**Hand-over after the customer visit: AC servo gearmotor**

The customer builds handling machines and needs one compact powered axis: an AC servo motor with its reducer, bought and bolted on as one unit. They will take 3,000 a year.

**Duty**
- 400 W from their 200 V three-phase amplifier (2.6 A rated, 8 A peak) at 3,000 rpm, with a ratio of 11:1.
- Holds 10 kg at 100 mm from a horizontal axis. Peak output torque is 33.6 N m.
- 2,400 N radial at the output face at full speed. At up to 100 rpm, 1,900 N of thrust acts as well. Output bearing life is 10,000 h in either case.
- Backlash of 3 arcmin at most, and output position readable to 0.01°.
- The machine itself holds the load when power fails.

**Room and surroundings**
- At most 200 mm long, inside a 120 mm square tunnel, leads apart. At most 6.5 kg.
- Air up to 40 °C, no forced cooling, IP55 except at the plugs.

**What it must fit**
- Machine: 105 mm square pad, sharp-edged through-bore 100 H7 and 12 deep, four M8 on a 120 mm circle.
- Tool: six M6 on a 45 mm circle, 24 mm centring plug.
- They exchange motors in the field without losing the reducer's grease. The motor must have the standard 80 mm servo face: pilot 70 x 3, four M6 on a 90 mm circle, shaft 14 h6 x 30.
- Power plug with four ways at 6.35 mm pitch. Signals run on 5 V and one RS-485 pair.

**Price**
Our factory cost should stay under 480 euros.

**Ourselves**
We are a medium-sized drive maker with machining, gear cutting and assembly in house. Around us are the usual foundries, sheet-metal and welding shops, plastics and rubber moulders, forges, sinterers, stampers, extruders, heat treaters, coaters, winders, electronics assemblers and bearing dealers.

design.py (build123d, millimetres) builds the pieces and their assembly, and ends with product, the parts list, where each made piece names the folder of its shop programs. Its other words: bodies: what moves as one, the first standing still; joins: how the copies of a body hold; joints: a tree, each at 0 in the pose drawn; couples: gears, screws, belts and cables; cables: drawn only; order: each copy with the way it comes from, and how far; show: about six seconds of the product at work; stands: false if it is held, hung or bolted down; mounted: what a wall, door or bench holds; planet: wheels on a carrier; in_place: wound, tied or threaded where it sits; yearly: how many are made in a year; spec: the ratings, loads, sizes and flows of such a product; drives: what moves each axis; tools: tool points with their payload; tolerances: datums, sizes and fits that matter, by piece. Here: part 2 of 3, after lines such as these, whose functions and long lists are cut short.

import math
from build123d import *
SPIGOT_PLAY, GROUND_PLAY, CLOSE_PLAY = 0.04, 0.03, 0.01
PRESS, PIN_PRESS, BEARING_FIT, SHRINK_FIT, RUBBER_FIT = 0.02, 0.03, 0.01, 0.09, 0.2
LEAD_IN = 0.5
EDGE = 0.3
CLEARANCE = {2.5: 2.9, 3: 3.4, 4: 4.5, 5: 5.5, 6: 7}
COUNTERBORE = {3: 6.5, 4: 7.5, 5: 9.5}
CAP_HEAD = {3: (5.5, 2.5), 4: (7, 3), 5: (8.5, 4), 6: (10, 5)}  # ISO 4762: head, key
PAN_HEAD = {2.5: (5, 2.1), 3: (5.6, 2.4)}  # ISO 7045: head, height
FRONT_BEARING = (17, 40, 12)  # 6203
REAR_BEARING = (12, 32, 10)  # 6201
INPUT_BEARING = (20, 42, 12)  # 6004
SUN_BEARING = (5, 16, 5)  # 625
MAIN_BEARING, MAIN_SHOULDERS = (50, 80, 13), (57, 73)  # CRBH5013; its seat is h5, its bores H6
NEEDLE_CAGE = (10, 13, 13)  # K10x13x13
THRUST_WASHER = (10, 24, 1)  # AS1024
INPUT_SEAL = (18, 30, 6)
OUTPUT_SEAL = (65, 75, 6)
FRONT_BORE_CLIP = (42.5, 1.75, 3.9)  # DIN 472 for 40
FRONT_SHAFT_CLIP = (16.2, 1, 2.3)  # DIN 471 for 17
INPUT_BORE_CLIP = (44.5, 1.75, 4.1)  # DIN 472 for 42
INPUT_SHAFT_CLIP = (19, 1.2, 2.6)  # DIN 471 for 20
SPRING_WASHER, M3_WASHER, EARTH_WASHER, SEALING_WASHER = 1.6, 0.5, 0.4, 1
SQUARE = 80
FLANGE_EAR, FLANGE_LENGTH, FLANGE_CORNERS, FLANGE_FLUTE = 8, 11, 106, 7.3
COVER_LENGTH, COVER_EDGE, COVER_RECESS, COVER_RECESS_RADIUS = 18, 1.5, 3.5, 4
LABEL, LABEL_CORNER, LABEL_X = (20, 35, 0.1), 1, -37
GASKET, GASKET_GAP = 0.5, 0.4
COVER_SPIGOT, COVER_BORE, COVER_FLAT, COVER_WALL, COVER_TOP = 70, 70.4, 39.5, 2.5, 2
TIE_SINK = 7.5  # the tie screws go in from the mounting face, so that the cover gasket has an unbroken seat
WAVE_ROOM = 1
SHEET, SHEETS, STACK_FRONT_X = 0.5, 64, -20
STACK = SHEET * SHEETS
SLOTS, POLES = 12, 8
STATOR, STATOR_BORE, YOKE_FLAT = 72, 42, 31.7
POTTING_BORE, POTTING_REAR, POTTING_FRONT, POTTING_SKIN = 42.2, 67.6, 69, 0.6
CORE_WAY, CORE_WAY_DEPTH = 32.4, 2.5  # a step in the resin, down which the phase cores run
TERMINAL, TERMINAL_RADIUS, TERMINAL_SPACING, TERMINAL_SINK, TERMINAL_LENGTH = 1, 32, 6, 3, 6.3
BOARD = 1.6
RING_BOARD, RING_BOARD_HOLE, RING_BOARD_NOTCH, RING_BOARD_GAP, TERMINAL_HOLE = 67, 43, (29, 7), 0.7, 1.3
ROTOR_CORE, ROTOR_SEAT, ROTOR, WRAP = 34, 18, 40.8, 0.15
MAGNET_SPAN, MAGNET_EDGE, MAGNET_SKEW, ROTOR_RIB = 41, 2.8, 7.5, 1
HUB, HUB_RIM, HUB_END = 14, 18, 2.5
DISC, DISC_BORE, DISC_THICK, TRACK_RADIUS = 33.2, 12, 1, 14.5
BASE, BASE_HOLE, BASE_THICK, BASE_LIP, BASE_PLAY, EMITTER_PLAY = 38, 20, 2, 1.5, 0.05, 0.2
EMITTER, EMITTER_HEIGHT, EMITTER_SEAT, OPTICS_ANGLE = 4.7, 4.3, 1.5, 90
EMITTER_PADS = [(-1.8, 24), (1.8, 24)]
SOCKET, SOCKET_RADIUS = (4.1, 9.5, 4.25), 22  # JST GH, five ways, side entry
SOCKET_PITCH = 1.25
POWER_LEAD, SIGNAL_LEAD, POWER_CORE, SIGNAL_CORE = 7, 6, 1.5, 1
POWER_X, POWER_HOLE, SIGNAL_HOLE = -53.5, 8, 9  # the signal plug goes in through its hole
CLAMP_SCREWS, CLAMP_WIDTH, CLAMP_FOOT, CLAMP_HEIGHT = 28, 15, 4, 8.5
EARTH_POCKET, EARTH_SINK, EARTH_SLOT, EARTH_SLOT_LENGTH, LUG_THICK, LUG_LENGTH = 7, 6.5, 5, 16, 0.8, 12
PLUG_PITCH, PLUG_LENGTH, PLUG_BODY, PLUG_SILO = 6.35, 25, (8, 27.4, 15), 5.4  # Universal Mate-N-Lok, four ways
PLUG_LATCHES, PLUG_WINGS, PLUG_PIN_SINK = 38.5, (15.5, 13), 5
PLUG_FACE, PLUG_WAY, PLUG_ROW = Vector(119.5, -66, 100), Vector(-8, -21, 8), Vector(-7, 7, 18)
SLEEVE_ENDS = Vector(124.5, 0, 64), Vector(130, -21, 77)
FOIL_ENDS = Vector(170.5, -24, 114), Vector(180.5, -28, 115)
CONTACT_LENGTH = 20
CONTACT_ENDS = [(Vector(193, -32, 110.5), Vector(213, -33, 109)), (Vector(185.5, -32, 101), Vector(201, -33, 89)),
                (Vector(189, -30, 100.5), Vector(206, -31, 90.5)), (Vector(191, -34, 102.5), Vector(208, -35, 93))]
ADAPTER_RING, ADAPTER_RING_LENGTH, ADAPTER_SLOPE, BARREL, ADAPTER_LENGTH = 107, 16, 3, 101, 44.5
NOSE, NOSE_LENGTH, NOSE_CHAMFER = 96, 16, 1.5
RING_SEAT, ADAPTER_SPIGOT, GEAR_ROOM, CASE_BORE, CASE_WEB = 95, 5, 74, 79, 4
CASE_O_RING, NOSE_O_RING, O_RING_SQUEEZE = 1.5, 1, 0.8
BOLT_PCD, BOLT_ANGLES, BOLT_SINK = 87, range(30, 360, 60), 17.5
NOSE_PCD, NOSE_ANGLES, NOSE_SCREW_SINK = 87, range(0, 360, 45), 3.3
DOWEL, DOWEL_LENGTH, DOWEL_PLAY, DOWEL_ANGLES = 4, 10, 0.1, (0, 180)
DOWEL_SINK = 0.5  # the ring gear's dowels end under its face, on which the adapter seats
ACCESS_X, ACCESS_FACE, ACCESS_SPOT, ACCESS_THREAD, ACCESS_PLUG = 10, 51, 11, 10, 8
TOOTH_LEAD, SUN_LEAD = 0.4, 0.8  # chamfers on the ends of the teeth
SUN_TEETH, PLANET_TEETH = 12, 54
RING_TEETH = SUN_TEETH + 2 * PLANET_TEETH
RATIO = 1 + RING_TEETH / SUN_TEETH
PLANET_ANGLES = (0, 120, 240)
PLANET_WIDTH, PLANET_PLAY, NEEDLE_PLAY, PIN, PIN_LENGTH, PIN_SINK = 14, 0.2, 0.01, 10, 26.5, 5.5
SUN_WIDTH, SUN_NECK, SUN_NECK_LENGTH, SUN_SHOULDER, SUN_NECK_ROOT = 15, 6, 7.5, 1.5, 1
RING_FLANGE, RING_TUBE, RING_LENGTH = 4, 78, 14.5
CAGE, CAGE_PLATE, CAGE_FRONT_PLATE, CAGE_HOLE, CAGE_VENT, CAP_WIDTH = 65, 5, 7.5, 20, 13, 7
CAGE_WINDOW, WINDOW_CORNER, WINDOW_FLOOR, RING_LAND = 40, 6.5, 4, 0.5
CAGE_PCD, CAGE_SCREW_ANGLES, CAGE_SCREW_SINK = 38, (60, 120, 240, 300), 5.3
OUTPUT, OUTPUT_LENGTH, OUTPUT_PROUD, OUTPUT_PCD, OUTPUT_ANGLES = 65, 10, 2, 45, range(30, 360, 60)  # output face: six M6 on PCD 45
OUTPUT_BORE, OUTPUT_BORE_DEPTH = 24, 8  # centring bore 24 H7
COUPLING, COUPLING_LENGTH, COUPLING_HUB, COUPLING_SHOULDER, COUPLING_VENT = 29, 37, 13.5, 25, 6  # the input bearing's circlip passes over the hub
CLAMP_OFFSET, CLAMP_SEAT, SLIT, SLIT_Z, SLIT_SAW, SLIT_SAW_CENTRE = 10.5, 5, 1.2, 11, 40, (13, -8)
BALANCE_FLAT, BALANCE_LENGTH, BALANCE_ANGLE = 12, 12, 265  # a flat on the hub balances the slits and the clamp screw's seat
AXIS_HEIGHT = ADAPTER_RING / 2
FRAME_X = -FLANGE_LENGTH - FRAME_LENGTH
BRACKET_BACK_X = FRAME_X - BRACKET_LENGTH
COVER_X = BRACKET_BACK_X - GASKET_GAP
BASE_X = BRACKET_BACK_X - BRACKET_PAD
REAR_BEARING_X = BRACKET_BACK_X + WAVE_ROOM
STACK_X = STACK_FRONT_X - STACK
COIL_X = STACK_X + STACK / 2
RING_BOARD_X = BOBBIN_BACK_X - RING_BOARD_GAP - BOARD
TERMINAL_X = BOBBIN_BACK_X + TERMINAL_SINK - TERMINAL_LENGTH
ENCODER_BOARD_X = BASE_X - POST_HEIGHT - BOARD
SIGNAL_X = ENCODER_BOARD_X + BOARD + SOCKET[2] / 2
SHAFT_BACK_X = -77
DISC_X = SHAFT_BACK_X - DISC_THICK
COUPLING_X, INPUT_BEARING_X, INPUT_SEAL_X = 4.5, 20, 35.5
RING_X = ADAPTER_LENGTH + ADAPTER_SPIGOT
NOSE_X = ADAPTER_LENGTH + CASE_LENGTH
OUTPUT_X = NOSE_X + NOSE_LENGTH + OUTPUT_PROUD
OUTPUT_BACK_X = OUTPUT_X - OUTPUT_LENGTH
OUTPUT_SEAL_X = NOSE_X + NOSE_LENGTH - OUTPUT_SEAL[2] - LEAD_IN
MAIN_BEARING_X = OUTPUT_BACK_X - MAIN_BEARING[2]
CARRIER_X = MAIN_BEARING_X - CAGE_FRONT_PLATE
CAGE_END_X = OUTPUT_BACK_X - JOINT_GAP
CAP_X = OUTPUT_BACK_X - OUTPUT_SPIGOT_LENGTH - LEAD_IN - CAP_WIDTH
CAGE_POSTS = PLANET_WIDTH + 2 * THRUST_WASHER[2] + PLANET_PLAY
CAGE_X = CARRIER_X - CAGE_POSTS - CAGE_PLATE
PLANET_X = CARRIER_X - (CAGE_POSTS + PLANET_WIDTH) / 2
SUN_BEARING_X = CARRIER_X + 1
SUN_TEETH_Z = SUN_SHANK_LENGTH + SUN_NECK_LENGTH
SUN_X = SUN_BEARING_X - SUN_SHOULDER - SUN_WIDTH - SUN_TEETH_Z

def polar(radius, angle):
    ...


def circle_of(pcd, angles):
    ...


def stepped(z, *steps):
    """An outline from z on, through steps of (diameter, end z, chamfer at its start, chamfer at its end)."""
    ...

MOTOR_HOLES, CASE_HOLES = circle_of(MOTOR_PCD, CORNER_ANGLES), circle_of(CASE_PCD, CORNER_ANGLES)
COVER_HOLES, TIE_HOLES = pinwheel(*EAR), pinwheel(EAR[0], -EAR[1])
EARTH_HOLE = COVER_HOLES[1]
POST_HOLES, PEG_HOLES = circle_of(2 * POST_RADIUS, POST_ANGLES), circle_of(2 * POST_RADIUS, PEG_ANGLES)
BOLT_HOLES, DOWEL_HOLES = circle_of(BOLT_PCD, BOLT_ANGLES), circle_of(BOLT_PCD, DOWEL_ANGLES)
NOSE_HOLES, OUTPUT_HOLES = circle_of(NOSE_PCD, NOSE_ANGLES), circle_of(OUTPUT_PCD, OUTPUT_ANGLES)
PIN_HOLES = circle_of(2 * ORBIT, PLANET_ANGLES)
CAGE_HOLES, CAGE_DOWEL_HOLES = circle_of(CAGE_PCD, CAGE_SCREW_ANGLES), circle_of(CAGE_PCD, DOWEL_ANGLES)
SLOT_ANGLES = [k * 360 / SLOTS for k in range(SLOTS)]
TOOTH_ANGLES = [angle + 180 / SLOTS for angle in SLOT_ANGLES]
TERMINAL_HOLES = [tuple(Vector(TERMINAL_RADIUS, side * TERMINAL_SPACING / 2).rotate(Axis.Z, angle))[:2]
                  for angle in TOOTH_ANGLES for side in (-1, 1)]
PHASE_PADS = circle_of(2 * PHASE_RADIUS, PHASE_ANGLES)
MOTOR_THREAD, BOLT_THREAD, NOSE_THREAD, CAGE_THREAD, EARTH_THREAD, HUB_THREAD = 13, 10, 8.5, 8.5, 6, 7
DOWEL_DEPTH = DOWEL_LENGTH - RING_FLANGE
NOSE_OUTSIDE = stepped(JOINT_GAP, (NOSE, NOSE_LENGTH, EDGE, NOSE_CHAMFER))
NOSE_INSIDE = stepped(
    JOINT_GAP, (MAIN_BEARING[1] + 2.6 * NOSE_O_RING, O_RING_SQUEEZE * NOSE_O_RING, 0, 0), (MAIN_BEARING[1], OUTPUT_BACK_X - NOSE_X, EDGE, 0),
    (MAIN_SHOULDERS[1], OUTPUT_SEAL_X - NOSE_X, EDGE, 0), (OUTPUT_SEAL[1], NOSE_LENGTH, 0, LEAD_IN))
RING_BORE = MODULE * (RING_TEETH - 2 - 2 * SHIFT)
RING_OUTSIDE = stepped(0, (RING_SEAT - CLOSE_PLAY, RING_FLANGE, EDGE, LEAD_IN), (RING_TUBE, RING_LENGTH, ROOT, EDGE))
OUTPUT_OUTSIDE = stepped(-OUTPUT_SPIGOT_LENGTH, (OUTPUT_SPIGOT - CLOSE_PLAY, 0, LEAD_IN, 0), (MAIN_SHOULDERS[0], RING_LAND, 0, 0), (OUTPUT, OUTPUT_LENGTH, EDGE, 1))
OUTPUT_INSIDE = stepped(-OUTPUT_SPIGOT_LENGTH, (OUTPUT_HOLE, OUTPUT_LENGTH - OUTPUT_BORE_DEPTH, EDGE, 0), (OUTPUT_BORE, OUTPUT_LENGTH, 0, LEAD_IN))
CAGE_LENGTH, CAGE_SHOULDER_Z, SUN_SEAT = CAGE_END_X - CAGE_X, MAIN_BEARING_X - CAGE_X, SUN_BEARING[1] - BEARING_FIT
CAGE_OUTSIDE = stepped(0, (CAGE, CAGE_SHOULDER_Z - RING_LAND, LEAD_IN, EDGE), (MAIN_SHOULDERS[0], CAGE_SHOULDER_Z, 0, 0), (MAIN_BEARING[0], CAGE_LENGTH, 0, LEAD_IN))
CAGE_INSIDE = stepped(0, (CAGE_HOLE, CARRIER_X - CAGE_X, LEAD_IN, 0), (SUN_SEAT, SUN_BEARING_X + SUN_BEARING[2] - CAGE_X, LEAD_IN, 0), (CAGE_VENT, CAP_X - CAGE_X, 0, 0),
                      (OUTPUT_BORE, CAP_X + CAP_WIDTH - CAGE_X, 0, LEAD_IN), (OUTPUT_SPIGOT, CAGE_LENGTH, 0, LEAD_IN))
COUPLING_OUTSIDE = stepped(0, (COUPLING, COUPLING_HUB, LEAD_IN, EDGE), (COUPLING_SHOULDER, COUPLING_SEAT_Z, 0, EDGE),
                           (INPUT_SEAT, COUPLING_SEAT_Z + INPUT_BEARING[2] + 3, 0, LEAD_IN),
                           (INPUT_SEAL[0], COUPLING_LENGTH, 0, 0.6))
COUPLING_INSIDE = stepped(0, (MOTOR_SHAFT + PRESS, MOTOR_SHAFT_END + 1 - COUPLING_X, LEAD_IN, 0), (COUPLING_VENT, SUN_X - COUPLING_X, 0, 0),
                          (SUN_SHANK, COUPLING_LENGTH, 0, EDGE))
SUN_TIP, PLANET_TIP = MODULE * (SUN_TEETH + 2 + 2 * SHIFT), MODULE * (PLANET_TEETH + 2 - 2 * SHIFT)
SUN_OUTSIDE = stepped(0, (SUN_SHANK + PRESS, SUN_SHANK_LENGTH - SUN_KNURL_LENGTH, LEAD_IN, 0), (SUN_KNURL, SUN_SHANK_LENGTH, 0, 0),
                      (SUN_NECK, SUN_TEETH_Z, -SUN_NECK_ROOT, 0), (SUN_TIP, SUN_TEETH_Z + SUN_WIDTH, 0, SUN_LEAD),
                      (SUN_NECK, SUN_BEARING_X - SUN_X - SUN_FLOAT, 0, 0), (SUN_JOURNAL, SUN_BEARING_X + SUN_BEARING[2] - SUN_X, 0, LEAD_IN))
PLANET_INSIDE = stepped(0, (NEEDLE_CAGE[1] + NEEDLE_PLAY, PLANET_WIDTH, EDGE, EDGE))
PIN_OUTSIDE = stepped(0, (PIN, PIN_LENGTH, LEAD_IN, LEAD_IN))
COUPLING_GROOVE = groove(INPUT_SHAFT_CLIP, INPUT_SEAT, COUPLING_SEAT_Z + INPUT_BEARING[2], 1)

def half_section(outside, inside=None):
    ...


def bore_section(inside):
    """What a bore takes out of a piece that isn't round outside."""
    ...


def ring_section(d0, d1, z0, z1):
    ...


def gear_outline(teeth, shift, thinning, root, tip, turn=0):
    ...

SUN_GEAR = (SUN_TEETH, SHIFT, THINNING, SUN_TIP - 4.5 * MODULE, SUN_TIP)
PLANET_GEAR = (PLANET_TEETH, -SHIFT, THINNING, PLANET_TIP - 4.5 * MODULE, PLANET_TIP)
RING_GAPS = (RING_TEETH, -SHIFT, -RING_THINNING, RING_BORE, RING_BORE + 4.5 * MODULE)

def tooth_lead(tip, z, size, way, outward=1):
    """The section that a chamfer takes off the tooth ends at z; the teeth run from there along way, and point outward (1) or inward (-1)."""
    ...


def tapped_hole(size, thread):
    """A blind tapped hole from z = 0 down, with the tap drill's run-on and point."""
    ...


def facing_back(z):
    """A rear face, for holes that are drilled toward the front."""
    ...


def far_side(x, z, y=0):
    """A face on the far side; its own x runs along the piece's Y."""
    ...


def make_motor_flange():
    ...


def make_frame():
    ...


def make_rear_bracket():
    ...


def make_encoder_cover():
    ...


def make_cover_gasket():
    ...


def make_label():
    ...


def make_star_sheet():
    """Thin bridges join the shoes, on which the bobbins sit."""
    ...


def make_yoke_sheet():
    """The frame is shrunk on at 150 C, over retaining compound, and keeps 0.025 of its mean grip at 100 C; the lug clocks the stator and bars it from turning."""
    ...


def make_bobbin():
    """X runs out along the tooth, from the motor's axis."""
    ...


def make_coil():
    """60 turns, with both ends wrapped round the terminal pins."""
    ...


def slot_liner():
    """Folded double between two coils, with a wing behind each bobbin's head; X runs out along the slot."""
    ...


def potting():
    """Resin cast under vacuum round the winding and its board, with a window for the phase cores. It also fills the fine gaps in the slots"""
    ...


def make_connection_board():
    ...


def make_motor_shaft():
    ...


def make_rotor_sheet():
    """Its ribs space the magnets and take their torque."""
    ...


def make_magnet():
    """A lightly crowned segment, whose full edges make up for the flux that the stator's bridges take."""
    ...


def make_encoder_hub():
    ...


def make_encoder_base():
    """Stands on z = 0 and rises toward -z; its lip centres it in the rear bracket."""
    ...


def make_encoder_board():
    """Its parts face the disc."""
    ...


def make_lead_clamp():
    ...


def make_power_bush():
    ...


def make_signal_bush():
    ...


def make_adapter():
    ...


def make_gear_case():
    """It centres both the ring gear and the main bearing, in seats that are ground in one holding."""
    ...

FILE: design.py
def make_nose_ring():
    """It centres on the main bearing's outer ring and clamps it."""
    with BuildPart() as nose:
        revolve(half_section(NOSE_OUTSIDE, NOSE_INSIDE))
        with Locations((0, 0, NOSE_LENGTH)), Locations(*NOSE_HOLES):
            CounterBoreHole(CLEARANCE[3] / 2, COUNTERBORE[3] / 2, NOSE_SCREW_SINK)
            CounterSinkHole(COUNTERBORE[3] / 2, COUNTERBORE[3] / 2 + LEAD_IN, NOSE_SCREW_SINK, 90)
    return nose.part


def make_ring_gear():
    with BuildPart() as ring:
        revolve(half_section(RING_OUTSIDE, [(RING_BORE - 1, 0), (RING_BORE - 1, RING_LENGTH)]))
        revolve(tooth_lead(RING_BORE, 0, TOOTH_LEAD, 1, -1), mode=Mode.SUBTRACT)
        with Locations(*BOLT_HOLES):
            Hole(CLEARANCE[5] / 2)
        with Locations(*DOWEL_HOLES):
            Hole((DOWEL + DOWEL_PLAY) / 2)
        extrude(gear_outline(*RING_GAPS, turn=180 / RING_TEETH), amount=RING_LENGTH, dir=(0, 0, 1), mode=Mode.SUBTRACT)
    return ring.part


def make_planet():
    with BuildPart() as planet:
        extrude(gear_outline(*PLANET_GEAR), amount=PLANET_WIDTH, dir=(0, 0, 1))
        for z, way in ((0, 1), (PLANET_WIDTH, -1)):
            revolve(tooth_lead(PLANET_TIP, z, TOOTH_LEAD, way), mode=Mode.SUBTRACT)
        revolve(bore_section(PLANET_INSIDE), mode=Mode.SUBTRACT)
    return planet.part


def make_sun():
    """Pressed onto the floor of its seat in the coupling, at any angle."""
    with BuildPart() as sun:
        revolve(half_section([corner for corner in SUN_OUTSIDE if corner[0] != SUN_TIP]))
        with BuildSketch(Plane.XY.offset(SUN_TEETH_Z)):
            add(gear_outline(*SUN_GEAR))
        extrude(amount=SUN_WIDTH)
        revolve(tooth_lead(SUN_TIP, SUN_TEETH_Z + SUN_WIDTH, SUN_LEAD, -1), mode=Mode.SUBTRACT)
    return sun.part


def make_planet_pin():
    with BuildPart() as pin:
        revolve(half_section(PIN_OUTSIDE))
    return pin.part


def make_output_flange():
    """It clamps the main bearing's inner ring all round against the cage's shoulder; two dowels back up the friction.

    Its screws dish it, so its face and centring bore are ground last, bolted down as on the carrier.
    """
    with BuildPart() as flange:
        revolve(half_section(OUTPUT_OUTSIDE, OUTPUT_INSIDE))
        with Locations(facing_back(0)), Locations(*CAGE_DOWEL_HOLES):
            Hole((DOWEL + DOWEL_PLAY) / 2, DOWEL_LENGTH - DOWEL_DEPTH + LEAD_IN)
        with Locations((0, 0, OUTPUT_LENGTH)):
            with Locations(*CAGE_HOLES):
                CounterBoreHole(CLEARANCE[5] / 2, COUNTERBORE[5] / 2, CAGE_SCREW_SINK)
            with Locations(*OUTPUT_HOLES):
                Hole(6 / 2)
    return flange.part


def make_carrier_cage():
    """Both plates, their posts and the main bearing's seat are one piece, so that each pin's two holes are bored in line, true to that seat."""
    with BuildPart() as cage:
        revolve(half_section(CAGE_OUTSIDE, CAGE_INSIDE))
        for angle in PLANET_ANGLES:
            with BuildSketch(Plane((*polar(WINDOW_FLOOR, angle), CAGE_PLATE + CAGE_POSTS / 2), x_dir=polar(1, angle + 90), z_dir=polar(1, angle))):
                RectangleRounded(CAGE_WINDOW, CAGE_POSTS, WINDOW_CORNER)
            extrude(amount=CAGE / 2, mode=Mode.SUBTRACT)
        with Locations(facing_back(0)), Locations(*PIN_HOLES):
            CounterBoreHole((PIN - PIN_PRESS) / 2, (PIN + CLOSE_PLAY) / 2, CAGE_PLATE, CAGE_PLATE + CAGE_POSTS + PIN_SINK)
        with Locations((0, 0, CAGE_LENGTH)):
            with Locations(*CAGE_HOLES):
                add(tapped_hole(5, CAGE_THREAD), mode=Mode.SUBTRACT)
            with Locations(*CAGE_DOWEL_HOLES):
                Hole(DOWEL / 2, DOWEL_DEPTH)
    return cage.part


def make_coupling():
    with BuildPart() as coupling:
        revolve(half_section(COUPLING_OUTSIDE, COUPLING_INSIDE))
        revolve(ring_section(*COUPLING_GROOVE), mode=Mode.SUBTRACT)
        with BuildSketch(Plane.YZ):
            with Locations(SLIT_SAW_CENTRE):
                Circle(SLIT_SAW / 2)
        extrude(amount=SLIT / 2, both=True, mode=Mode.SUBTRACT)
        with Locations((0, 0, SLIT_Z)):
            Box(COUPLING, COUPLING, SLIT, align=(Align.CENTER, Align.MIN, Align.MIN), mode=Mode.SUBTRACT)
        with Locations(far_side(COUPLING / 2, ACCESS_X - COUPLING_X, CLAMP_OFFSET)):
            CounterBoreHole(CLEARANCE[4] / 2, COUNTERBORE[4] / 2, COUPLING / 2 - CLAMP_SEAT, COUPLING / 2)
            Hole(4 / 2)
        with BuildSketch():
            with PolarLocations(BALANCE_FLAT, 1, BALANCE_ANGLE):
                Rectangle(COUPLING / 2, COUPLING, align=(Align.MIN, Align.CENTER))
        extrude(amount=BALANCE_LENGTH, mode=Mode.SUBTRACT)
    return coupling.part


# ---- Bought parts
def ring(bore, outside, width, edge=0):
    with BuildPart() as part:
        revolve(half_section(stepped(0, (outside, width, edge, edge)), stepped(0, (bore, width, edge, edge)) if bore else None))
    return part.part


def cap_screw(size, length):
    head, key = CAP_HEAD[size]
    with BuildPart() as screw:
        revolve(half_section(stepped(-length, (size, 0, size / 10, 0), (head, size, 0, size / 10))))
        with BuildSketch(Plane.XY.offset(size)):
            RegularPolygon(key / 2, 6, major_radius=False)
        extrude(amount=-0.55 * size, mode=Mode.SUBTRACT)
    return screw.part


def pan_screw(size, length):
    head, height = PAN_HEAD[size]
    with BuildPart() as screw:
        revolve(half_section(stepped(-length, (size, 0, size / 10, 0), (head, height, 0, 0))))
        fillet(screw.edges().sort_by(Axis.Z)[-1], height / 2)
        with BuildSketch(Plane.XY.offset(height)):
            Rectangle(size, size / 4)
            Rectangle(size / 4, size)
        extrude(amount=-0.6 * height, mode=Mode.SUBTRACT)
    return screw.part


def race(bore, outside):
    return bore + 0.32 * (outside - bore)


def ball_track(bore, outside, width, play=0):
    with BuildPart() as track:
        with Locations((0, 0, width / 2)):
            Torus((bore + outside) / 4, 0.14 * (outside - bore) + play)
    return track.part


def inner_ring(bore, outside, width):
    with BuildPart() as part:
        revolve(half_section(stepped(0, (race(bore, outside), width, 0, 0)), stepped(0, (bore, width, EDGE, EDGE))))
        add(ball_track(bore, outside, width, 0.02), mode=Mode.SUBTRACT)
    return part.part


def outer_ring(bore, outside, width):
    """With the shields, and the rolling parts as one ring"""
    land = outside + bore - race(bore, outside)
    with BuildPart() as part:
        revolve(half_section(stepped(0, (outside, width, EDGE, EDGE)),
                             stepped(0, (land, EDGE, 0, 0), (race(bore, outside) + 0.2, width - EDGE, 0, 0), (land, width, 0, 0))))
        add(ball_track(bore, outside, width))
    return part.part


def circlip(floor, thick, width, toward):
    """toward: 1 on a shaft, -1 in a bore."""
    with BuildPart() as clip:
        with BuildSketch():
            Circle(floor / 2 + max(toward, 0) * width)
            Circle(floor / 2 + min(toward, 0) * width, mode=Mode.SUBTRACT)
            eyes = circle_of(floor + toward * 1.7 * width, (-18, 18))
            with Locations(*eyes):
                Circle(0.6 * width)
            with Locations(*eyes):
                Circle(0.25 * width, mode=Mode.SUBTRACT)
            Rectangle(floor, floor / 16, align=(Align.MIN, Align.CENTER), mode=Mode.SUBTRACT)
        extrude(amount=thick)
    return clip.part


def lip_seal(shaft, outside, width):
    """Its open side, which faces the grease, lies at z = 0."""
    with BuildPart() as seal:
        revolve(half_section([(outside + RUBBER_FIT, 0, EDGE), (outside + RUBBER_FIT, width, EDGE), (shaft + 1, width), (shaft + 1, 3), (shaft - 0.4, 1.5), (shaft + 1, 0.5)],
                             [(outside - 2.4, 0), (outside - 2.4, width - 1.5), (shaft + 3.4, width - 1.5), (shaft + 3.4, 0.5)]))
    return seal.part


def centre_cap():
    """A steel cup in a rubber skin, which takes the fit; drawn as one"""
    with BuildPart() as cap:
        revolve(half_section(stepped(0, (OUTPUT_BORE + RUBBER_FIT, CAP_WIDTH, LEAD_IN, EDGE))))
        revolve(ring_section(0, OUTPUT_BORE - 3, 0, CAP_WIDTH - 1.5), mode=Mode.SUBTRACT)
    return cap.part


def o_ring(bore, cord):
    with BuildPart() as part:
        Torus((bore + cord) / 2, cord / 2)
    return part.part


def wave_washer():
    """2 high when free, twice its room; drawn 0.2 into each face that it presses"""
    mean, strip, rise = REAR_BEARING[1] / 2 - 1.6, 0.3, WAVE_ROOM + 0.1
    wave = [(mean * k / 8, rise / 2 * (1 - math.cos(k * math.pi / 4)) - 0.2) for k in range(-10, 11)]
    with BuildPart() as washer:
        with BuildSketch(Plane.XZ):
            with BuildLine():
                below, above = Spline(*wave), Spline(*[(x, z + strip) for x, z in wave])
                Line(below @ 0, above @ 0)
                Line(below @ 1, above @ 1)
            make_face()
        extrude(amount=REAR_BEARING[1], both=True)
        revolve(ring_section(2 * mean - 2.6, 2 * mean + 2.6, -1, 2), mode=Mode.INTERSECT)
    return washer.part


def spring_washer():
    with BuildPart() as washer:
        add(ring(6.1, 11.8, SPRING_WASHER))
        Box(12, 0.6, 4, align=(Align.MIN, Align.CENTER, Align.CENTER), mode=Mode.SUBTRACT)
    return washer.part


def access_plug():
    """Its thread tapers 1:16 and jams flush; drawn straight"""
    with BuildPart() as plug:
        revolve(half_section(stepped(-ACCESS_PLUG, (10, 0, LEAD_IN, EDGE))))
        with BuildSketch():
            RegularPolygon(5 / 2, 6, major_radius=False)
        extrude(amount=-ACCESS_PLUG / 2, mode=Mode.SUBTRACT)
    return plug.part


def emitter():
    with BuildPart() as can:
        revolve(half_section(stepped(0, (EMITTER, EMITTER_HEIGHT, 0, 0))))
        fillet(can.edges().sort_by(Axis.Z)[-1], 1.2)
    return can.part


def earth_lug():
    with BuildPart() as lug:
        with BuildSketch():
            Circle(3)
            Rectangle(LUG_LENGTH - 1, 2.4, align=(Align.MIN, Align.CENTER))
            Circle(1.6, mode=Mode.SUBTRACT)
        extrude(amount=LUG_THICK)
        with BuildSketch(Plane.YZ.offset(LUG_LENGTH)):
            with Locations((0, 1.6)):
                Circle(1.55)
        extrude(amount=-5)
        with Locations(far_side(LUG_LENGTH, 1.6)):
            Hole(POWER_CORE / 2, 4)
    return lug.part


def signal_socket():
    with BuildPart() as socket:
        Box(*SOCKET, align=(Align.CENTER, Align.CENTER, Align.MIN))
        with Locations((1, 0, SOCKET[2] / 2)):
            Box(SOCKET[0], SOCKET[1] - 2, SOCKET[2] - 1.2, mode=Mode.SUBTRACT)
        with Locations((1, 0, SOCKET[2] - 0.6)):
            Box(SOCKET[0], 2, 1.2, mode=Mode.SUBTRACT)
    return socket.part


def signal_plug():
    """Its rib keys it in the socket."""
    with BuildPart() as plug:
        Box(5.7, SOCKET[1] - 2 + 2 * PRESS, SOCKET[2] - 1.2, align=(Align.MIN, Align.CENTER, Align.CENTER))
        with Locations((0, 0, SOCKET[2] / 2 - 0.6)):
            Box(5.7, 2, 1.2, align=(Align.MIN, Align.CENTER, Align.CENTER))
    return plug.part


def power_plug():
    """Four silos in a row along Y, a latch at each end and two slotted wings; z = 0 is its back."""
    with BuildPart() as plug:
        Box(*PLUG_BODY, align=(Align.CENTER, Align.CENTER, Align.MIN))
        with BuildSketch():
            with GridLocations(0, PLUG_PITCH, 1, 4):
                Circle(PLUG_SILO / 2)
        extrude(amount=PLUG_LENGTH)
        with BuildSketch():
            Rectangle(*PLUG_WINGS)
            with GridLocations(PLUG_WINGS[0] - 5, 0, 2, 1):
                Rectangle(2.6, 7, mode=Mode.SUBTRACT)
        extrude(amount=1.5)
        with BuildSketch(Plane.YZ):
            body, span = PLUG_BODY[1] / 2, PLUG_LATCHES / 2
            Polygon((body, 9), (body + 2.5, 9), (span - 1.2, 2), (span, 2), (body + 3.6, 11), (body + 3.6, 19), (body + 4.6, 19),
                    (body + 3.2, 22), (body + 2.4, 22), (body + 2.4, 11.5), (body, 11.5), align=None)
            mirror(about=Plane.YZ)
        extrude(amount=PLUG_BODY[0] / 2, both=True)
        with Locations((PLUG_BODY[0] / 2, 1.25 * PLUG_PITCH, PLUG_BODY[2])):
            Box(3, 3, 6, align=(Align.CENTER, Align.CENTER, Align.MAX))
        with Locations((0, 0, PLUG_LENGTH)), GridLocations(0, PLUG_PITCH, 1, 4):
            CounterBoreHole(1.5, 2, PLUG_LENGTH - PLUG_BODY[2])
    return plug.part


def power_pin():
    with BuildPart() as pin:
        revolve(half_section(stepped(PLUG_PIN_SINK, (3 + 2 * PRESS, PLUG_BODY[2], 0, 0), (2.1, PLUG_LENGTH - 2, 0, 0.6))))
        with Locations(facing_back(PLUG_PIN_SINK)):
            Hole(POWER_CORE / 2, 5)
    return pin.part


def signal_contact():
    """Insulation crimp, wire crimp, lance and socket."""
    with BuildPart() as contact:
        revolve(half_section(stepped(0, (2.2, 2.5, 0, 0), (1.3, 3.5, 0, 0), (1.7, 7, 0, 0), (1.2, 9, 0, 0), (2, 13, EDGE, 0), (1.6, CONTACT_LENGTH, 0, 0))))
        with Locations(facing_back(0)):
            Hole(SIGNAL_CORE / 2, 2.4)
        with Locations((0, 0, CONTACT_LENGTH)):
            Hole(0.5, 6)
    return contact.part


def sleeve():
    length = (SLEEVE_ENDS[1] - SLEEVE_ENDS[0]).length
    with BuildPart() as tube:
        revolve(half_section([(8, 0), (8.6, 2), (8.2, 6), (9.6, 14), (9.2, 18), (8, 23), (8, length)], [(POWER_LEAD, 0), (POWER_LEAD, length)]))
    return tube.part


# ---- Places
AXIS = Plane((0, 0, AXIS_HEIGHT), x_dir=(0, 1, 0), z_dir=(1, 0, 0)).location
BACKWARD = Rot(X=180)

def at(x, spot=(0, 0), turn=0):
    return AXIS * Pos(*spot, x) * Rot(Z=turn)


def outward(x, y, up=0):
    """On the far side, with z pointing out and x up."""
    return Plane((x, y, AXIS_HEIGHT + up), x_dir=(0, 0, 1), z_dir=(0, 1, 0)).location


def along(start, end):
    return Plane(start, z_dir=end - start).location


PLUG_AXIS = PLUG_WAY.normalized()
PLUG = Plane(PLUG_FACE - PLUG_AXIS * PLUG_LENGTH, x_dir=PLUG_ROW.cross(PLUG_AXIS), z_dir=PLUG_AXIS).location
PLUG_WAYS = [PLUG * Pos(0, (k - 1.5) * PLUG_PITCH) for k in range(4)]
LEAD_SEATS = [outward(POWER_X, SQUARE / 2), outward(SIGNAL_X, COVER_FLAT)]
CLAMP_EARS = [seat * Pos(side * CLAMP_SCREWS / 2, 0, CLAMP_FOOT) for seat in LEAD_SEATS for side in (-1, 1)]
MAGNET_PLACES = [(STACK_X + row * STACK / 2, k * 360 / POLES + row * MAGNET_SKEW) for row in (0, 1) for k in range(POLES)]
LUG = at(FRAME_X + EARTH_SINK, EARTH_HOLE) * BACKWARD
SIGNAL_PLUG = at(SIGNAL_X, (SOCKET_RADIUS + 1 - SOCKET[0] / 2, 0))

if __name__ == "__main__":
    star_sheet, yoke_sheet, rotor_sheet = make_star_sheet(), make_yoke_sheet(), make_rotor_sheet()
    bobbin, coil, magnet, lead_clamp = make_bobbin(), make_coil(), make_magnet(), make_lead_clamp()
    planet, planet_pin, liner = make_planet(), make_planet_pin(), slot_liner()
    terminal_pin, dowel = ring(0, TERMINAL, TERMINAL_LENGTH), ring(0, DOWEL + BEARING_FIT, DOWEL_LENGTH, 0.4)
    needle_cage, thrust_washer = ring(*NEEDLE_CAGE), ring(THRUST_WASHER[0] + 0.1, *THRUST_WASHER[1:])
    tie_screw, motor_screw, adapter_screw = cap_screw(4, 60), cap_screw(6, 20), cap_screw(5, 45)
    nose_screw, cage_screw = cap_screw(3, 20), cap_screw(5, 12)
    cover_screw, board_screw, lead_screw = pan_screw(3, 20), pan_screw(2.5, 16), pan_screw(3, 8)
    lock_washer, m3_washer, sealing_washer = spring_washer(), ring(3.2, 7, M3_WASHER), ring(5.2, 9, SEALING_WASHER)
    plug_pin, contact = power_pin(), signal_contact()
    cover_seat = COVER_X - COVER_LENGTH + COVER_RECESS
    assembly = Compound(children=[
        at(ADAPTER_LENGTH) * make_gear_case(),  # Gear case-1
        at(0) * make_adapter(),  # Adapter-1
        at(NOSE_X) * make_nose_ring(),  # Nose ring-1
        at(RING_X) * make_ring_gear(),  # Ring gear-1
        *[at(x, spot) * dowel for x, spots in ((RING_X + DOWEL_SINK, DOWEL_HOLES), (CAGE_END_X - DOWEL_DEPTH, CAGE_DOWEL_HOLES)) for spot in spots],  # Dowel
        *[at(BOLT_SINK - SEALING_WASHER, spot) * sealing_washer for spot in BOLT_HOLES],  # Sealing washer
        *[at(BOLT_SINK - SEALING_WASHER, spot) * BACKWARD * adapter_screw for spot in BOLT_HOLES],  # Adapter screw
        *[at(NOSE_X + NOSE_LENGTH - NOSE_SCREW_SINK, spot) * nose_screw for spot in NOSE_HOLES],  # Nose screw
        at(ADAPTER_LENGTH + 1) * o_ring(RING_SEAT, CASE_O_RING),  # Case O-ring-1
        at(NOSE_X + O_RING_SQUEEZE * NOSE_O_RING / 2) * o_ring(MAIN_BEARING[1], NOSE_O_RING),  # Nose O-ring-1
        at(MAIN_BEARING_X) * outer_ring(*MAIN_BEARING),  # Main bearing outer-1
        at(MAIN_BEARING_X) * inner_ring(*MAIN_BEARING),  # Main bearing inner-1
        at(OUTPUT_SEAL_X) * lip_seal(*OUTPUT_SEAL),  # Output seal-1
        at(OUTPUT_BACK_X) * make_output_flange(),  # Output flange-1
        at(CAP_X) * centre_cap(),  # Centre cap-1
        at(CAGE_X) * make_carrier_cage(),  # Carrier cage-1
        *[at(OUTPUT_X - CAGE_SCREW_SINK, spot) * cage_screw for spot in CAGE_HOLES],  # Cage screw
        *[at(CARRIER_X + PIN_SINK - PIN_LENGTH, spot) * planet_pin for spot in PIN_HOLES],  # Planet pin
        *[at(x, spot) * thrust_washer for x in (CARRIER_X - THRUST_WASHER[2], CAGE_X + CAGE_PLATE) for spot in PIN_HOLES],  # Thrust washer
        *[at(PLANET_X + (PLANET_WIDTH - NEEDLE_CAGE[2]) / 2, spot) * needle_cage for spot in PIN_HOLES],  # Needle cage
        *[at(PLANET_X, spot, angle + 180 / PLANET_TEETH) * planet for spot, angle in zip(PIN_HOLES, PLANET_ANGLES)],  # Planet
        at(SUN_BEARING_X) * outer_ring(*SUN_BEARING),  # Sun bearing outer-1
        at(SUN_BEARING_X) * inner_ring(*SUN_BEARING),  # Sun bearing inner-1
        at(SUN_X) * make_sun(),  # Sun-1
        at(COUPLING_X) * make_coupling(),  # Coupling-1
        outward(ACCESS_X, CLAMP_SEAT, CLAMP_OFFSET) * cap_screw(4, 12),  # Coupling screw-1
        outward(ACCESS_X, ACCESS_FACE, CLAMP_OFFSET) * access_plug(),  # Access plug-1
        at(INPUT_BEARING_X) * outer_ring(*INPUT_BEARING),  # Input bearing outer-1
        at(INPUT_BEARING_X) * inner_ring(*INPUT_BEARING),  # Input bearing inner-1
        at(INPUT_BEARING_X - INPUT_BORE_CLIP[1]) * circlip(*INPUT_BORE_CLIP, -1),  # Input bore clip-1
        at(INPUT_BEARING_X + INPUT_BEARING[2]) * circlip(*INPUT_SHAFT_CLIP, 1),  # Input shaft clip-1
        at(INPUT_SEAL_X + INPUT_SEAL[2]) * BACKWARD * lip_seal(*INPUT_SEAL),  # Input seal-1
        at(0) * make_motor_flange(),  # Motor flange-1
        *[at(-FLANGE_EAR - SPRING_WASHER, spot) * lock_washer for spot in MOTOR_HOLES],  # Spring washer
        *[at(-FLANGE_EAR - SPRING_WASHER, spot) * BACKWARD * motor_screw for spot in MOTOR_HOLES],  # Motor screw
        at(FRAME_X) * make_frame(),  # Frame-1
        Pos(LABEL_X, 0, AXIS_HEIGHT + SQUARE / 2) * make_label(),  # Label-1
        at(FRAME_X) * make_rear_bracket(),  # Rear bracket-1
        *[at(-TIE_SINK, spot) * tie_screw for spot in TIE_HOLES],  # Tie screw
        at(BRACKET_BACK_X - GASKET) * make_cover_gasket(),  # Cover gasket-1
        at(COVER_X) * make_encoder_cover(),  # Encoder cover-1
        *[at(cover_seat - M3_WASHER, spot) * m3_washer for spot in COVER_HOLES],  # Cover washer
        *[at(cover_seat - M3_WASHER, spot) * BACKWARD * cover_screw for spot in COVER_HOLES],  # Cover screw
        *[at(STACK_X + k * SHEET) * star_sheet for k in range(SHEETS)],  # Stator star
        *[at(STACK_X + k * SHEET) * yoke_sheet for k in range(SHEETS)],  # Stator yoke
        *[at(COIL_X, turn=angle) * bobbin for angle in TOOTH_ANGLES],  # Bobbin
        *[at(COIL_X, turn=angle) * coil for angle in TOOTH_ANGLES],  # Stator coil
        *[at(COIL_X, turn=angle) * liner for angle in SLOT_ANGLES],  # Slot liner
        at(COIL_X) * potting(),  # Potting-1
        *[at(TERMINAL_X, spot) * terminal_pin for spot in TERMINAL_HOLES],  # Terminal pin
        at(RING_BOARD_X) * make_connection_board(),  # Connection board-1
        at(0) * make_motor_shaft(),  # Motor shaft-1
        *[at(STACK_X + k * SHEET, turn=2 * k // SHEETS * MAGNET_SKEW) * rotor_sheet for k in range(SHEETS)],  # Rotor sheet
        *[at(x, turn=angle) * magnet for x, angle in MAGNET_PLACES],  # Rotor magnet
        at(STACK_X) * ring(ROTOR, ROTOR + 2 * WRAP, STACK),  # Rotor wrap-1
        at(-FRONT_BEARING[2]) * outer_ring(*FRONT_BEARING),  # Front bearing outer-1
        at(-FRONT_BEARING[2]) * inner_ring(*FRONT_BEARING),  # Front bearing inner-1
        at(-FRONT_BEARING[2] - FRONT_BORE_CLIP[1]) * circlip(*FRONT_BORE_CLIP, -1),  # Front bore clip-1
        at(0) * circlip(*FRONT_SHAFT_CLIP, 1),  # Front shaft clip-1
        at(REAR_BEARING_X) * outer_ring(*REAR_BEARING),  # Rear bearing outer-1
        at(REAR_BEARING_X) * inner_ring(*REAR_BEARING),  # Rear bearing inner-1
        at(BRACKET_BACK_X) * wave_washer(),  # Wave washer-1
        LUG * earth_lug(),  # Earth lug-1
        LUG * Pos(0, 0, LUG_THICK) * ring(3.2, 6, EARTH_WASHER),  # Earth washer-1
        LUG * Pos(0, 0, LUG_THICK + EARTH_WASHER) * pan_screw(3, 6),  # Earth screw-1
        at(BASE_X) * make_encoder_base(),  # Encoder base-1
        at(BASE_X - EMITTER_SEAT, polar(TRACK_RADIUS, OPTICS_ANGLE)) * BACKWARD * emitter(),  # Emitter-1
        at(SHAFT_BACK_X) * make_encoder_hub(),  # Encoder hub-1
        at(DISC_X) * ring(DISC_BORE, DISC, DISC_THICK),  # Encoder disc-1
        at(SHAFT_BACK_X - HUB_END) * BACKWARD * cap_screw(3, 8),  # Hub screw-1
        at(ENCODER_BOARD_X) * make_encoder_board(),  # Encoder board-1
        *[at(ENCODER_BOARD_X, spot) * BACKWARD * board_screw for spot in POST_HOLES],  # Board screw
        at(ENCODER_BOARD_X + BOARD, (SOCKET_RADIUS, 0)) * signal_socket(),  # Signal socket-1
        SIGNAL_PLUG * signal_plug(),  # Signal plug-1
        LEAD_SEATS[0] * make_power_bush(),  # Power bush-1
        LEAD_SEATS[1] * make_signal_bush(),  # Signal bush-1
        *[seat * lead_clamp for seat in LEAD_SEATS],  # Lead clamp
        *[ear * m3_washer for ear in CLAMP_EARS],  # Clamp washer
        *[ear * Pos(0, 0, M3_WASHER) * lead_screw for ear in CLAMP_EARS],  # Clamp screw
        along(*SLEEVE_ENDS) * sleeve(),  # Lead sleeve-1
        PLUG * power_plug(),  # Power plug-1
        *[way * plug_pin for way in PLUG_WAYS],  # Power pin
        along(*FOIL_ENDS) * ring(SIGNAL_LEAD, SIGNAL_LEAD + 0.8, (FOIL_ENDS[1] - FOIL_ENDS[0]).length),  # Shield foil-1
        *[along(*ends) * contact for ends in CONTACT_ENDS],  # Signal contact
    ])


# ---- The product
def copies(name, count, first=1):
    return [f"{name}-{k}" for k in range(first, first + count)]


def made(name, material, finish, **more):
    return {name: {"folder": name.lower().replace(" ", "_"), "material": material, "finish": finish, **more}}


def bought(name, what, finish="steel", **more):
    return {name: {"bought": what, "finish": finish, **more}}


def bearing(name, what, **more):
    return bought(f"{name} outer", what, **more) | bought(f"{name} inner", what, **more)


def rings(name):
    return [f"{name} outer-1", f"{name} inner-1"]


def stacked(names):
    return [[a, b, "glue"] for a, b in zip(names, names[1:])]


FRONT, BACK, FAR, UP = [1, 0, 0], [-1, 0, 0], [0, 1, 0], [0, 0, 1]


def put(names, way=None, travel=0):
    return {"put": [names] if isinstance(names, str) else names} | ({"from": list(way), "travel": travel} if way else {})


def group(name, *steps):
    return {"group": name, "steps": list(steps)}


def stack_group(name, sheets):
    return group(name, put(sheets[0]), *(put(sheet, FRONT, 5) for sheet in sheets[1:]))


def radial(angle):
    return [0, *polar(1, angle)]


def cable(d, finish, *stops):
    """Each stop is a point or (point, direction); a bare point takes its direction from its neighbours."""
    points = [Vector(stop[0] if len(stop) == 2 else stop) for stop in map(tuple, stops)]
    ways = [Vector(stop[1]) if len(stop) == 2 else (points[k] - points[k - 1]).normalized() + (points[k + 1] - points[k]).normalized()
            for k, stop in enumerate(map(tuple, stops))]
    return {"d": d, "finish": finish, "through": [["frame", [round(v, 2) for v in point], [round(v, 3) for v in way.normalized()]] for point, way in zip(points, ways)]}


def inside(x, far, up):
    return Vector(x, far, AXIS_HEIGHT + up)


NEAR = (0, -1, 0)
SLEEVE_WAY, FOIL_WAY = ((end - start).normalized() for start, end in (SLEEVE_ENDS, FOIL_ENDS))
POWER_COLOURS = ("red plastic", "white plastic", "blue plastic", "#7fae2a plastic")  # U, V, W, earth
SIGNAL_COLOURS = ("black plastic", "#c8325a plastic", "#3c8fb0 plastic", "#b9c4e8 plastic")  # 0 V, 5 V, data +, data -
ON_RING_BOARD, JACKET_END, EARTH_LANE = RING_BOARD_X - POWER_CORE / 2, SQUARE / 2 - 1, (POTTING_REAR + STATOR) / 4
LUG_MOUTH = (LUG * Pos(LUG_LENGTH, 0, 1.6)).position
SIGNAL_PLUG_BACK = (SIGNAL_PLUG * Pos(5.7, 0)).position
SIGNAL_BENDS = [Vector(186, -30.5, 113), Vector(183, -30.5, 107), Vector(186, -29.5, 107.5), Vector(187.5, -31.5, 108.5)]
STARS, YOKES, ROTOR_SHEETS = (copies(name, SHEETS) for name in ("Stator star", "Stator yoke", "Rotor sheet"))
BOBBINS, COILS, LINERS = (copies(name, SLOTS) for name in ("Bobbin", "Stator coil", "Slot liner"))
TERMINALS = copies("Terminal pin", 2 * SLOTS)
MAGNETS, PINS = copies("Rotor magnet", 2 * POLES), copies("Planet pin", 3)
BLACK, BLACKENED = "#2c2d29 paint", "blackened steel"
MOTOR_TORQUE, MOTOR_PEAK, MOTOR_RPM, EFFICIENCY = 1.27, 3.82, 3000, 0.8
ON_AXIS = [0, 0, AXIS_HEIGHT]

product = {
    "name": "AC servo gearmotor, 400 W, 11:1",
    "yearly": 3000,
    "pieces": {
        **made("Gear case", "steel C45", BLACK),
        **made("Adapter", "aluminium 6061-T6", BLACK),
        **made("Nose ring", "steel C45", BLACK),
        **made("Ring gear", "alloy steel 42CrMo4", "steel"),
        **made("Output flange", "alloy steel 42CrMo4", "steel"),
        **made("Carrier cage", "steel C45", "steel"),
        **made("Planet pin", "bearing steel 100Cr6", "steel"),
        **made("Planet", "case-hardening steel 16MnCr5", "steel"),
        **made("Sun", "case-hardening steel 16MnCr5", "steel"),
        **made("Coupling", "alloy steel 42CrMo4", BLACKENED),
        **made("Motor flange", "aluminium A380", BLACK),
        **made("Frame", "aluminium 6063-T6", BLACK),
        **made("Rear bracket", "aluminium A380", BLACK),
        **made("Encoder cover", "aluminium A380", BLACK),
        **made("Cover gasket", "rubber NBR", "black rubber"),
        **made("Label", "PET", "white plastic"),
        **made("Stator star", "electrical steel M400-50A", "steel"),
        **made("Stator yoke", "electrical steel M400-50A", "steel"),
        **made("Rotor sheet", "electrical steel M400-50A", "steel"),
        **made("Bobbin", "PBT-GF30 V0", "#e4dcc0 plastic"),
        **made("Connection board", "FR4", "green plastic"),
        **made("Motor shaft", "steel C45", "steel"),
        **made("Encoder base", "PBT-GF30", "black plastic"),
        **made("Encoder hub", "aluminium 6061-T6", "aluminium"),
        **made("Encoder board", "FR4", "green plastic"),
        **made("Lead clamp", "PBT-GF30 V0", "black plastic"),
        **made("Power bush", "rubber NBR", "black rubber"),
        **made("Signal bush", "rubber NBR", "black rubber"),
        **bearing("Main bearing", "cross-roller bearing CRBH5013, 50 x 80 x 13", material="bearing steel 100Cr6"),
        # The ball bearings are shielded and greased for life
        **bearing("Sun bearing", "BEARING 625"),
        **bearing("Input bearing", "BEARING 6004"),
        **bearing("Front bearing", "BEARING 6203"),
        **bearing("Rear bearing", "BEARING 6201"),
        **bought("Needle cage", "needle roller bearing K10x13x13", grams=2.3),
        **bought("Thrust washer", "hardened thrust washer AS1024", grams=3),
        **bought("Output seal", "rotary shaft seal 65 x 75 x 6, NBR", "black rubber", material="rubber NBR", grams=14),
        **bought("Input seal", "rotary shaft seal 18 x 30 x 6, NBR", "black rubber", material="rubber NBR", grams=5),
        **bought("Centre cap", "end cap seal 24 x 7, NBR", "black rubber", material="rubber NBR", grams=4),
        **bought("Case O-ring", "ORING 95x1.5", "black rubber", material="rubber NBR"),
        **bought("Nose O-ring", "ORING 80x1", "black rubber", material="rubber NBR"),
        **bought("Input bore clip", "circlip DIN 472 42x1.75", BLACKENED, material="spring steel", flexible=True),
        **bought("Input shaft clip", "circlip DIN 471 20x1.2", BLACKENED, material="spring steel", flexible=True),
        **bought("Front bore clip", "circlip DIN 472 40x1.75", BLACKENED, material="spring steel", flexible=True),
        **bought("Front shaft clip", "circlip DIN 471 17x1", BLACKENED, material="spring steel", flexible=True),
        **bought("Wave washer", "wave spring washer 26.2 x 31.4 x 0.3, 2 high", material="spring steel", flexible=True),
        **bought("Dowel", "ISO2338 4x10"),
        **bought("Access plug", "socket pipe plug DIN 906 M10x1", BLACKENED,
                 threads=[{"male": True, "d": 10, "pitch": 1, "from": [0, 0, 0], "to": [0, 0, -ACCESS_PLUG]}]),
        **bought("Adapter screw", "ISO4762 M5x45", BLACKENED),
        **bought("Sealing washer", "copper sealing ring DIN 7603 A5x9", "copper", material="copper"),
        **bought("Nose screw", "ISO4762 M3x20", BLACKENED),
        **bought("Cage screw", "ISO4762 M5x12", BLACKENED),
        **bought("Coupling screw", "ISO4762 M4x12", BLACKENED),
        **bought("Motor screw", "ISO4762 M6x20", BLACKENED),
        **bought("Spring washer", "spring lock washer DIN 127 B6", BLACKENED, material="spring steel"),
        **bought("Tie screw", "ISO4762 M4x60", BLACKENED),
        **bought("Cover screw", "ISO7045 M3x20", "zinc steel"),
        **bought("Cover washer", "ISO7089 M3", "zinc steel"),
        **bought("Hub screw", "ISO4762 M3x8", BLACKENED),
        **bought("Board screw", "ISO7045 M2.5x16", "zinc steel"),
        **bought("Clamp screw", "ISO7045 M3x8", "zinc steel"),
        **bought("Clamp washer", "ISO7089 M3", "zinc steel"),
        **bought("Earth washer", "serrated lock washer DIN 6798 A3.2", "zinc steel", material="spring steel"),
        **bought("Earth screw", "ISO7045 M3x6", "zinc steel"),
        **bought("Earth lug", "crimp ring terminal M3, 0.5 mm2", "tin", material="copper"),
        **bought("Stator coil", "enamelled copper wire 0.6 mm, 60 turns", "copper", material="copper", grams=14),
        **bought("Slot liner", "creased aramid slot insulation paper 0.13, 38 long", "#e9dfb8 plastic", grams=0.2),
        **bought("Potting", "filled epoxy potting resin, class F, 1 W/mK", "black plastic", grams=30),
        **bought("Terminal pin", "tinned brass terminal pin 1 x 6.3", "tin", material="brass C260"),
        **bought("Rotor magnet", "NdFeB arc magnet N42SH, 16 long", "nickel", grams=5.2),
        **bought("Rotor wrap", "glass-fibre banding tape 0.15", "#d9cf9a plastic", grams=1),
        **bought("Encoder disc", "glass code disc 33.2 x 12 x 1, 2048 lines", "clear", material="glass", grams=2),
        **bought("Emitter", "infrared LED 850 nm with lens, 1.5 V 20 mA", "chrome", grams=0.3),
        **bought("Signal socket", "JST GH socket SM05B-GHS-TB", "#efe8d2 plastic", material="PA6", grams=0.3),
        **bought("Signal plug", "JST GH plug GHR-05V-S", "#efe8d2 plastic", material="PA6", grams=0.2),
        **bought("Power plug", "Universal Mate-N-Lok plug housing, 4 ways, 600 V 19 A", "#ece6c4 plastic", material="PA6", grams=5),
        **bought("Power pin", "Universal Mate-N-Lok crimp pin", "brass", material="brass C260"),
        **bought("Lead sleeve", "heat-shrink sleeve 12/6", "black rubber", material="rubber"),
        **bought("Shield foil", "copper foil tape, wound over the shield", "copper", material="copper"),
        **bought("Signal contact", "crimp socket contact, 26 AWG", "tin", material="phosphor bronze"),
    },
    "bodies": {
        "frame": ["Gear case-1"],
        "carrier": ["Output flange-1", "Centre cap-1", "Carrier cage-1", "Main bearing inner-1", "Sun bearing outer-1",
                    *PINS, *copies("Cage screw", 4), *copies("Dowel", 2, 3), *copies("Thrust washer", 6)],
        "rotor": ["Motor shaft-1", *ROTOR_SHEETS, *MAGNETS, "Rotor wrap-1", "Front bearing inner-1", "Rear bearing inner-1", "Front shaft clip-1",
                  "Encoder hub-1", "Encoder disc-1", "Hub screw-1", "Coupling-1", "Coupling screw-1", "Input bearing inner-1", "Input shaft clip-1",
                  "Sun-1", "Sun bearing inner-1"],
        **{f"planet {k}": [f"Planet-{k}", f"Needle cage-{k}"] for k in (1, 2, 3)},
    },
    # Not drawn: 30 g of grease in the reducer, liquid gasket in the frame's two joints, on the motor's mounting face
    # and on the access plug, retaining compound round the stator, and sealing thread locker on each screw that has no lock washer
    "joins": [
        *([dowel_copy, "Gear case-1", "press"] for dowel_copy in copies("Dowel", 2)),
        *([pin, "Carrier cage-1", "press"] for pin in PINS + copies("Dowel", 2, 3)),
        ["Output seal-1", "Nose ring-1", "press"],
        ["Centre cap-1", "Carrier cage-1", "press"],
        ["Sun bearing outer-1", "Carrier cage-1", "press"],
        ["Sun-1", "Coupling-1", "press"],
        ["Input bearing inner-1", "Coupling-1", "press"],
        ["Input seal-1", "Adapter-1", "press"],
        ["Coupling-1", "Motor shaft-1", "clamp"],
        ["Front bearing inner-1", "Motor shaft-1", "press"],
        ["Rear bearing inner-1", "Motor shaft-1", "press"],
        *stacked(STARS), *stacked(YOKES), *stacked(ROTOR_SHEETS),  # bonding varnish on the strip, baked
        *([star, yoke, "glue"] for star, yoke in zip(STARS, YOKES)),
        *([yoke, "Frame-1", "press"] for yoke in YOKES),
        *(["Potting-1", name, "glue"] for name in (*COILS, *LINERS, YOKES[0], YOKES[-1])),
        *([sheet, "Motor shaft-1", "press"] for sheet in ROTOR_SHEETS),
        *([name, ROTOR_SHEETS[SHEETS // 4 + k // POLES * SHEETS // 2], "glue"] for k, name in enumerate(MAGNETS)),
        *(["Rotor wrap-1", name, "glue"] for name in MAGNETS),
        *([winding, former, "linked"] for winding, former in zip(COILS, BOBBINS)),
        *([BOBBINS[k // 2], pin, "overmould"] for k, pin in enumerate(TERMINALS)),
        *([pin, COILS[k // 2], "solder"] for k, pin in enumerate(TERMINALS)),
        *([pin, "Connection board-1", "solder"] for pin in TERMINALS),
        ["Label-1", "Frame-1", "glue"],
        ["Emitter-1", "Encoder base-1", "glue"],
        ["Encoder disc-1", "Encoder hub-1", "glue"],
        ["Signal socket-1", "Encoder board-1", "solder"],
        ["Signal plug-1", "Signal socket-1", "press"],  # it also latches
        *([pin, "Power plug-1", "press"] for pin in copies("Power pin", 4)),  # they latch by their lances
    ],
    "joints": [
        {"name": "output", "type": "hinge", "on": "frame", "moves": "carrier", "at": [MAIN_BEARING_X + MAIN_BEARING[2] / 2, 0, AXIS_HEIGHT], "axis": FRONT},
        {"name": "rotor", "type": "hinge", "on": "frame", "moves": "rotor", "at": ON_AXIS, "axis": FRONT},
        *({"name": f"planet {k}", "type": "hinge", "on": "carrier", "moves": f"planet {k}", "at": list(inside(PLANET_X + PLANET_WIDTH / 2, *spot)), "axis": FRONT}
          for k, spot in enumerate(PIN_HOLES, 1)),
    ],
    "couples": [
        *({"follows": f"planet {k}", "drive": "output", "ratio": -RING_TEETH / PLANET_TEETH, "between": [f"Planet-{k}", "Ring gear-1"], "planet": True} for k in (1, 2, 3)),
        {"follows": "rotor", "drive": "output", "ratio": RATIO, "between": ["Sun-1", "Planet-1"], "planet": True},
    ],
    "drives": [{"joint": "output", "by": [COILS[0], MAGNETS[0]], "rated": round(MOTOR_TORQUE * RATIO * EFFICIENCY, 1),
                "peak": round(MOTOR_PEAK * RATIO * EFFICIENCY, 1), "speed": round(MOTOR_RPM / RATIO * 6), "brake": False}],
    # 10 kg at 100 mm from the axis ask 9.8 of the rated 11.2 N m, and leave 24 N m of the peak for speeding up
    "tools": [{"on": "Output flange-1", "at": [OUTPUT_X, 0, AXIS_HEIGHT], "payload_kg": 10}],
    # Supply rails, both from the servo amplifier, which also holds the fuses, the overload trip, the dynamic brake and the stop circuit:
    # - 200 V three-phase, 2.6 A, 8 A peak: power plug, power lead (0.5 mm2 cores), connection board, three phases of four coils in star.
    #   Its fourth core earths the housing at the lug in the frame's rear face.
    # - 5 V, 0.1 A: signal contacts, signal lead, signal plug, encoder board, which feeds the emitter and answers on the lead's RS-485 pair.
    # There is no holding brake and no fan. The amplifier guards the winding by its current.
    "cables": [
        cable(POWER_LEAD, "black rubber", (inside(POWER_X, JACKET_END, 0), FAR), (inside(POWER_X, SQUARE / 2 + CLAMP_HEIGHT, 0), FAR),
              (inside(POWER_X + 29, SQUARE / 2 + CLAMP_HEIGHT + 29, -2), (1, 0, -0.15)), (30, 76, 40), (76, 68, 33), (101, 55, 35), (114, 40, 44), (121.5, 18, 55),
              (SLEEVE_ENDS[0], SLEEVE_WAY), (SLEEVE_ENDS[1], SLEEVE_WAY)),
        *(cable(POWER_CORE, colour, (SLEEVE_ENDS[1] + (way.position - PLUG.position) * 0.2, SLEEVE_WAY), (way.position, PLUG_AXIS),
                ((way * Pos(0, 0, PLUG_PIN_SINK)).position, PLUG_AXIS))
          for colour, way in zip(POWER_COLOURS, PLUG_WAYS[::-1])),
        *(cable(POWER_CORE, colour, (inside(POWER_X - 1.2, JACKET_END, up / 3.4 - 0.4), NEAR), inside(POWER_X - 2.2, EARTH_LANE + 0.4, up / 3.4 - 0.4),
                inside(RING_BOARD_X + BOARD - 0.3, CORE_WAY + 0.8, up / 3), inside(RING_BOARD_X - 0.4, RING_BOARD_NOTCH[0] + 1.5, up / 3),
                (inside(ON_RING_BOARD, RING_BOARD_NOTCH[0] - 1, up / 2.5), (0, -1, up / 12)), (inside(ON_RING_BOARD, far, up), (0, -1, up / 6)))
          for colour, (far, up) in zip(POWER_COLOURS, PHASE_PADS)),
        cable(POWER_CORE, POWER_COLOURS[3], (inside(POWER_X + 0.2, JACKET_END, 2.2), NEAR), inside(POWER_X - 0.2, *polar(EARTH_LANE + 0.2, 6)),
              *(inside(x, *polar(EARTH_LANE, angle)) for x, angle in ((POWER_X - 1.5, 16), *((LUG_MOUTH.X, angle) for angle in (35, 55, 75, 90)))), (LUG_MOUTH, NEAR)),
        cable(SIGNAL_LEAD, "black rubber", (inside(SIGNAL_X, COVER_FLAT - 3, 0), FAR), (inside(SIGNAL_X, COVER_FLAT + CLAMP_HEIGHT, 0), FAR),
              (inside(SIGNAL_X + 24, COVER_FLAT + CLAMP_HEIGHT + 26, 12), (1, 0, 0.5)), (-10, 67, 84), (21, 64, 96), (42, 60, 103), (60, 55, 108), (77, 48, 111.5),
              (93, 38, 114), (111, 22, 114), (127, 6, 112.5), (143, -8, 112), (159, -18.5, 112.5), (FOIL_ENDS[0], FOIL_WAY), (FOIL_ENDS[1], FOIL_WAY)),
        *(cable(SIGNAL_CORE, colour, (FOIL_ENDS[1], FOIL_WAY), bend, (start, end - start)) for colour, bend, (start, end) in zip(SIGNAL_COLOURS, SIGNAL_BENDS, CONTACT_ENDS)),
        *(cable(SIGNAL_CORE, colour, (inside(SIGNAL_X, COVER_FLAT - 3, (k - 2) * SIGNAL_CORE), NEAR), (SIGNAL_PLUG_BACK + Vector(0, 0, (k - 2) * SOCKET_PITCH), NEAR))
          for k, colour in enumerate((*SIGNAL_COLOURS, "copper"))),
        *(cable(0.6, colour, (inside(BASE_X - EMITTER_SEAT - 1, far / 3, TRACK_RADIUS + EMITTER / 2), UP), (inside(BASE_X - EMITTER_SEAT - 1, far / 3, BASE / 2), UP),
                (inside(ENCODER_BOARD_X + BOARD, far, up), BACK)) for colour, (far, up) in zip(("black plastic", "red plastic"), EMITTER_PADS)),
    ],
    "order": [
        put("Gear case-1"),
        put(copies("Dowel", 2), BACK, 25),
        put("Ring gear-1", BACK, 35),
        put(rings("Main bearing"), FRONT, 15),
        put("Nose O-ring-1", FRONT, 15),
        put("Nose ring-1", FRONT, 20),
        put(copies("Nose screw", 8), FRONT, 30),  # crosswise to 1.2 N m
        group("carrier", put("Carrier cage-1"), put(rings("Sun bearing"), BACK, 35), put("Centre cap-1", FRONT, 15), put(copies("Dowel", 2, 3), FRONT, 15),
              *(step for k, angle in enumerate(PLANET_ANGLES, 1) for step in (
                  group(f"wheel {k}", put(f"Planet-{k}"), put(f"Needle cage-{k}", BACK, 15), put(f"Thrust washer-{k}", FRONT, 5), put(f"Thrust washer-{k + 3}", BACK, 5)),
                  put(f"@wheel {k}", radial(angle), 35), put(f"Planet pin-{k}", BACK, 30)))),
        put("@carrier", BACK, 50),
        put("Output flange-1", FRONT, 20),
        put(copies("Cage screw", 4), FRONT, 25),  # crosswise to 6 N m
        put("Output seal-1", FRONT, 15),
        put("Case O-ring-1", BACK, 10),  # it lies in its recess, with the output down
        group("adapter", put("Adapter-1"), put("Input seal-1", FRONT, 15)),
        put("@adapter", BACK, 15),
        put(copies("Sealing washer", 6), BACK, 25),
        put(copies("Adapter screw", 6), BACK, 70),  # 6 N m
        group("coupling", put("Coupling-1"), put("Sun-1", FRONT, 20), put(rings("Input bearing"), FRONT, 55), put("Input shaft clip-1", FRONT, 45)),
        put("@coupling", BACK, 75),  # turned by its hub as it goes in; its bearing enters the seat before the teeth meet
        put("Input bore clip-1", BACK, 25),
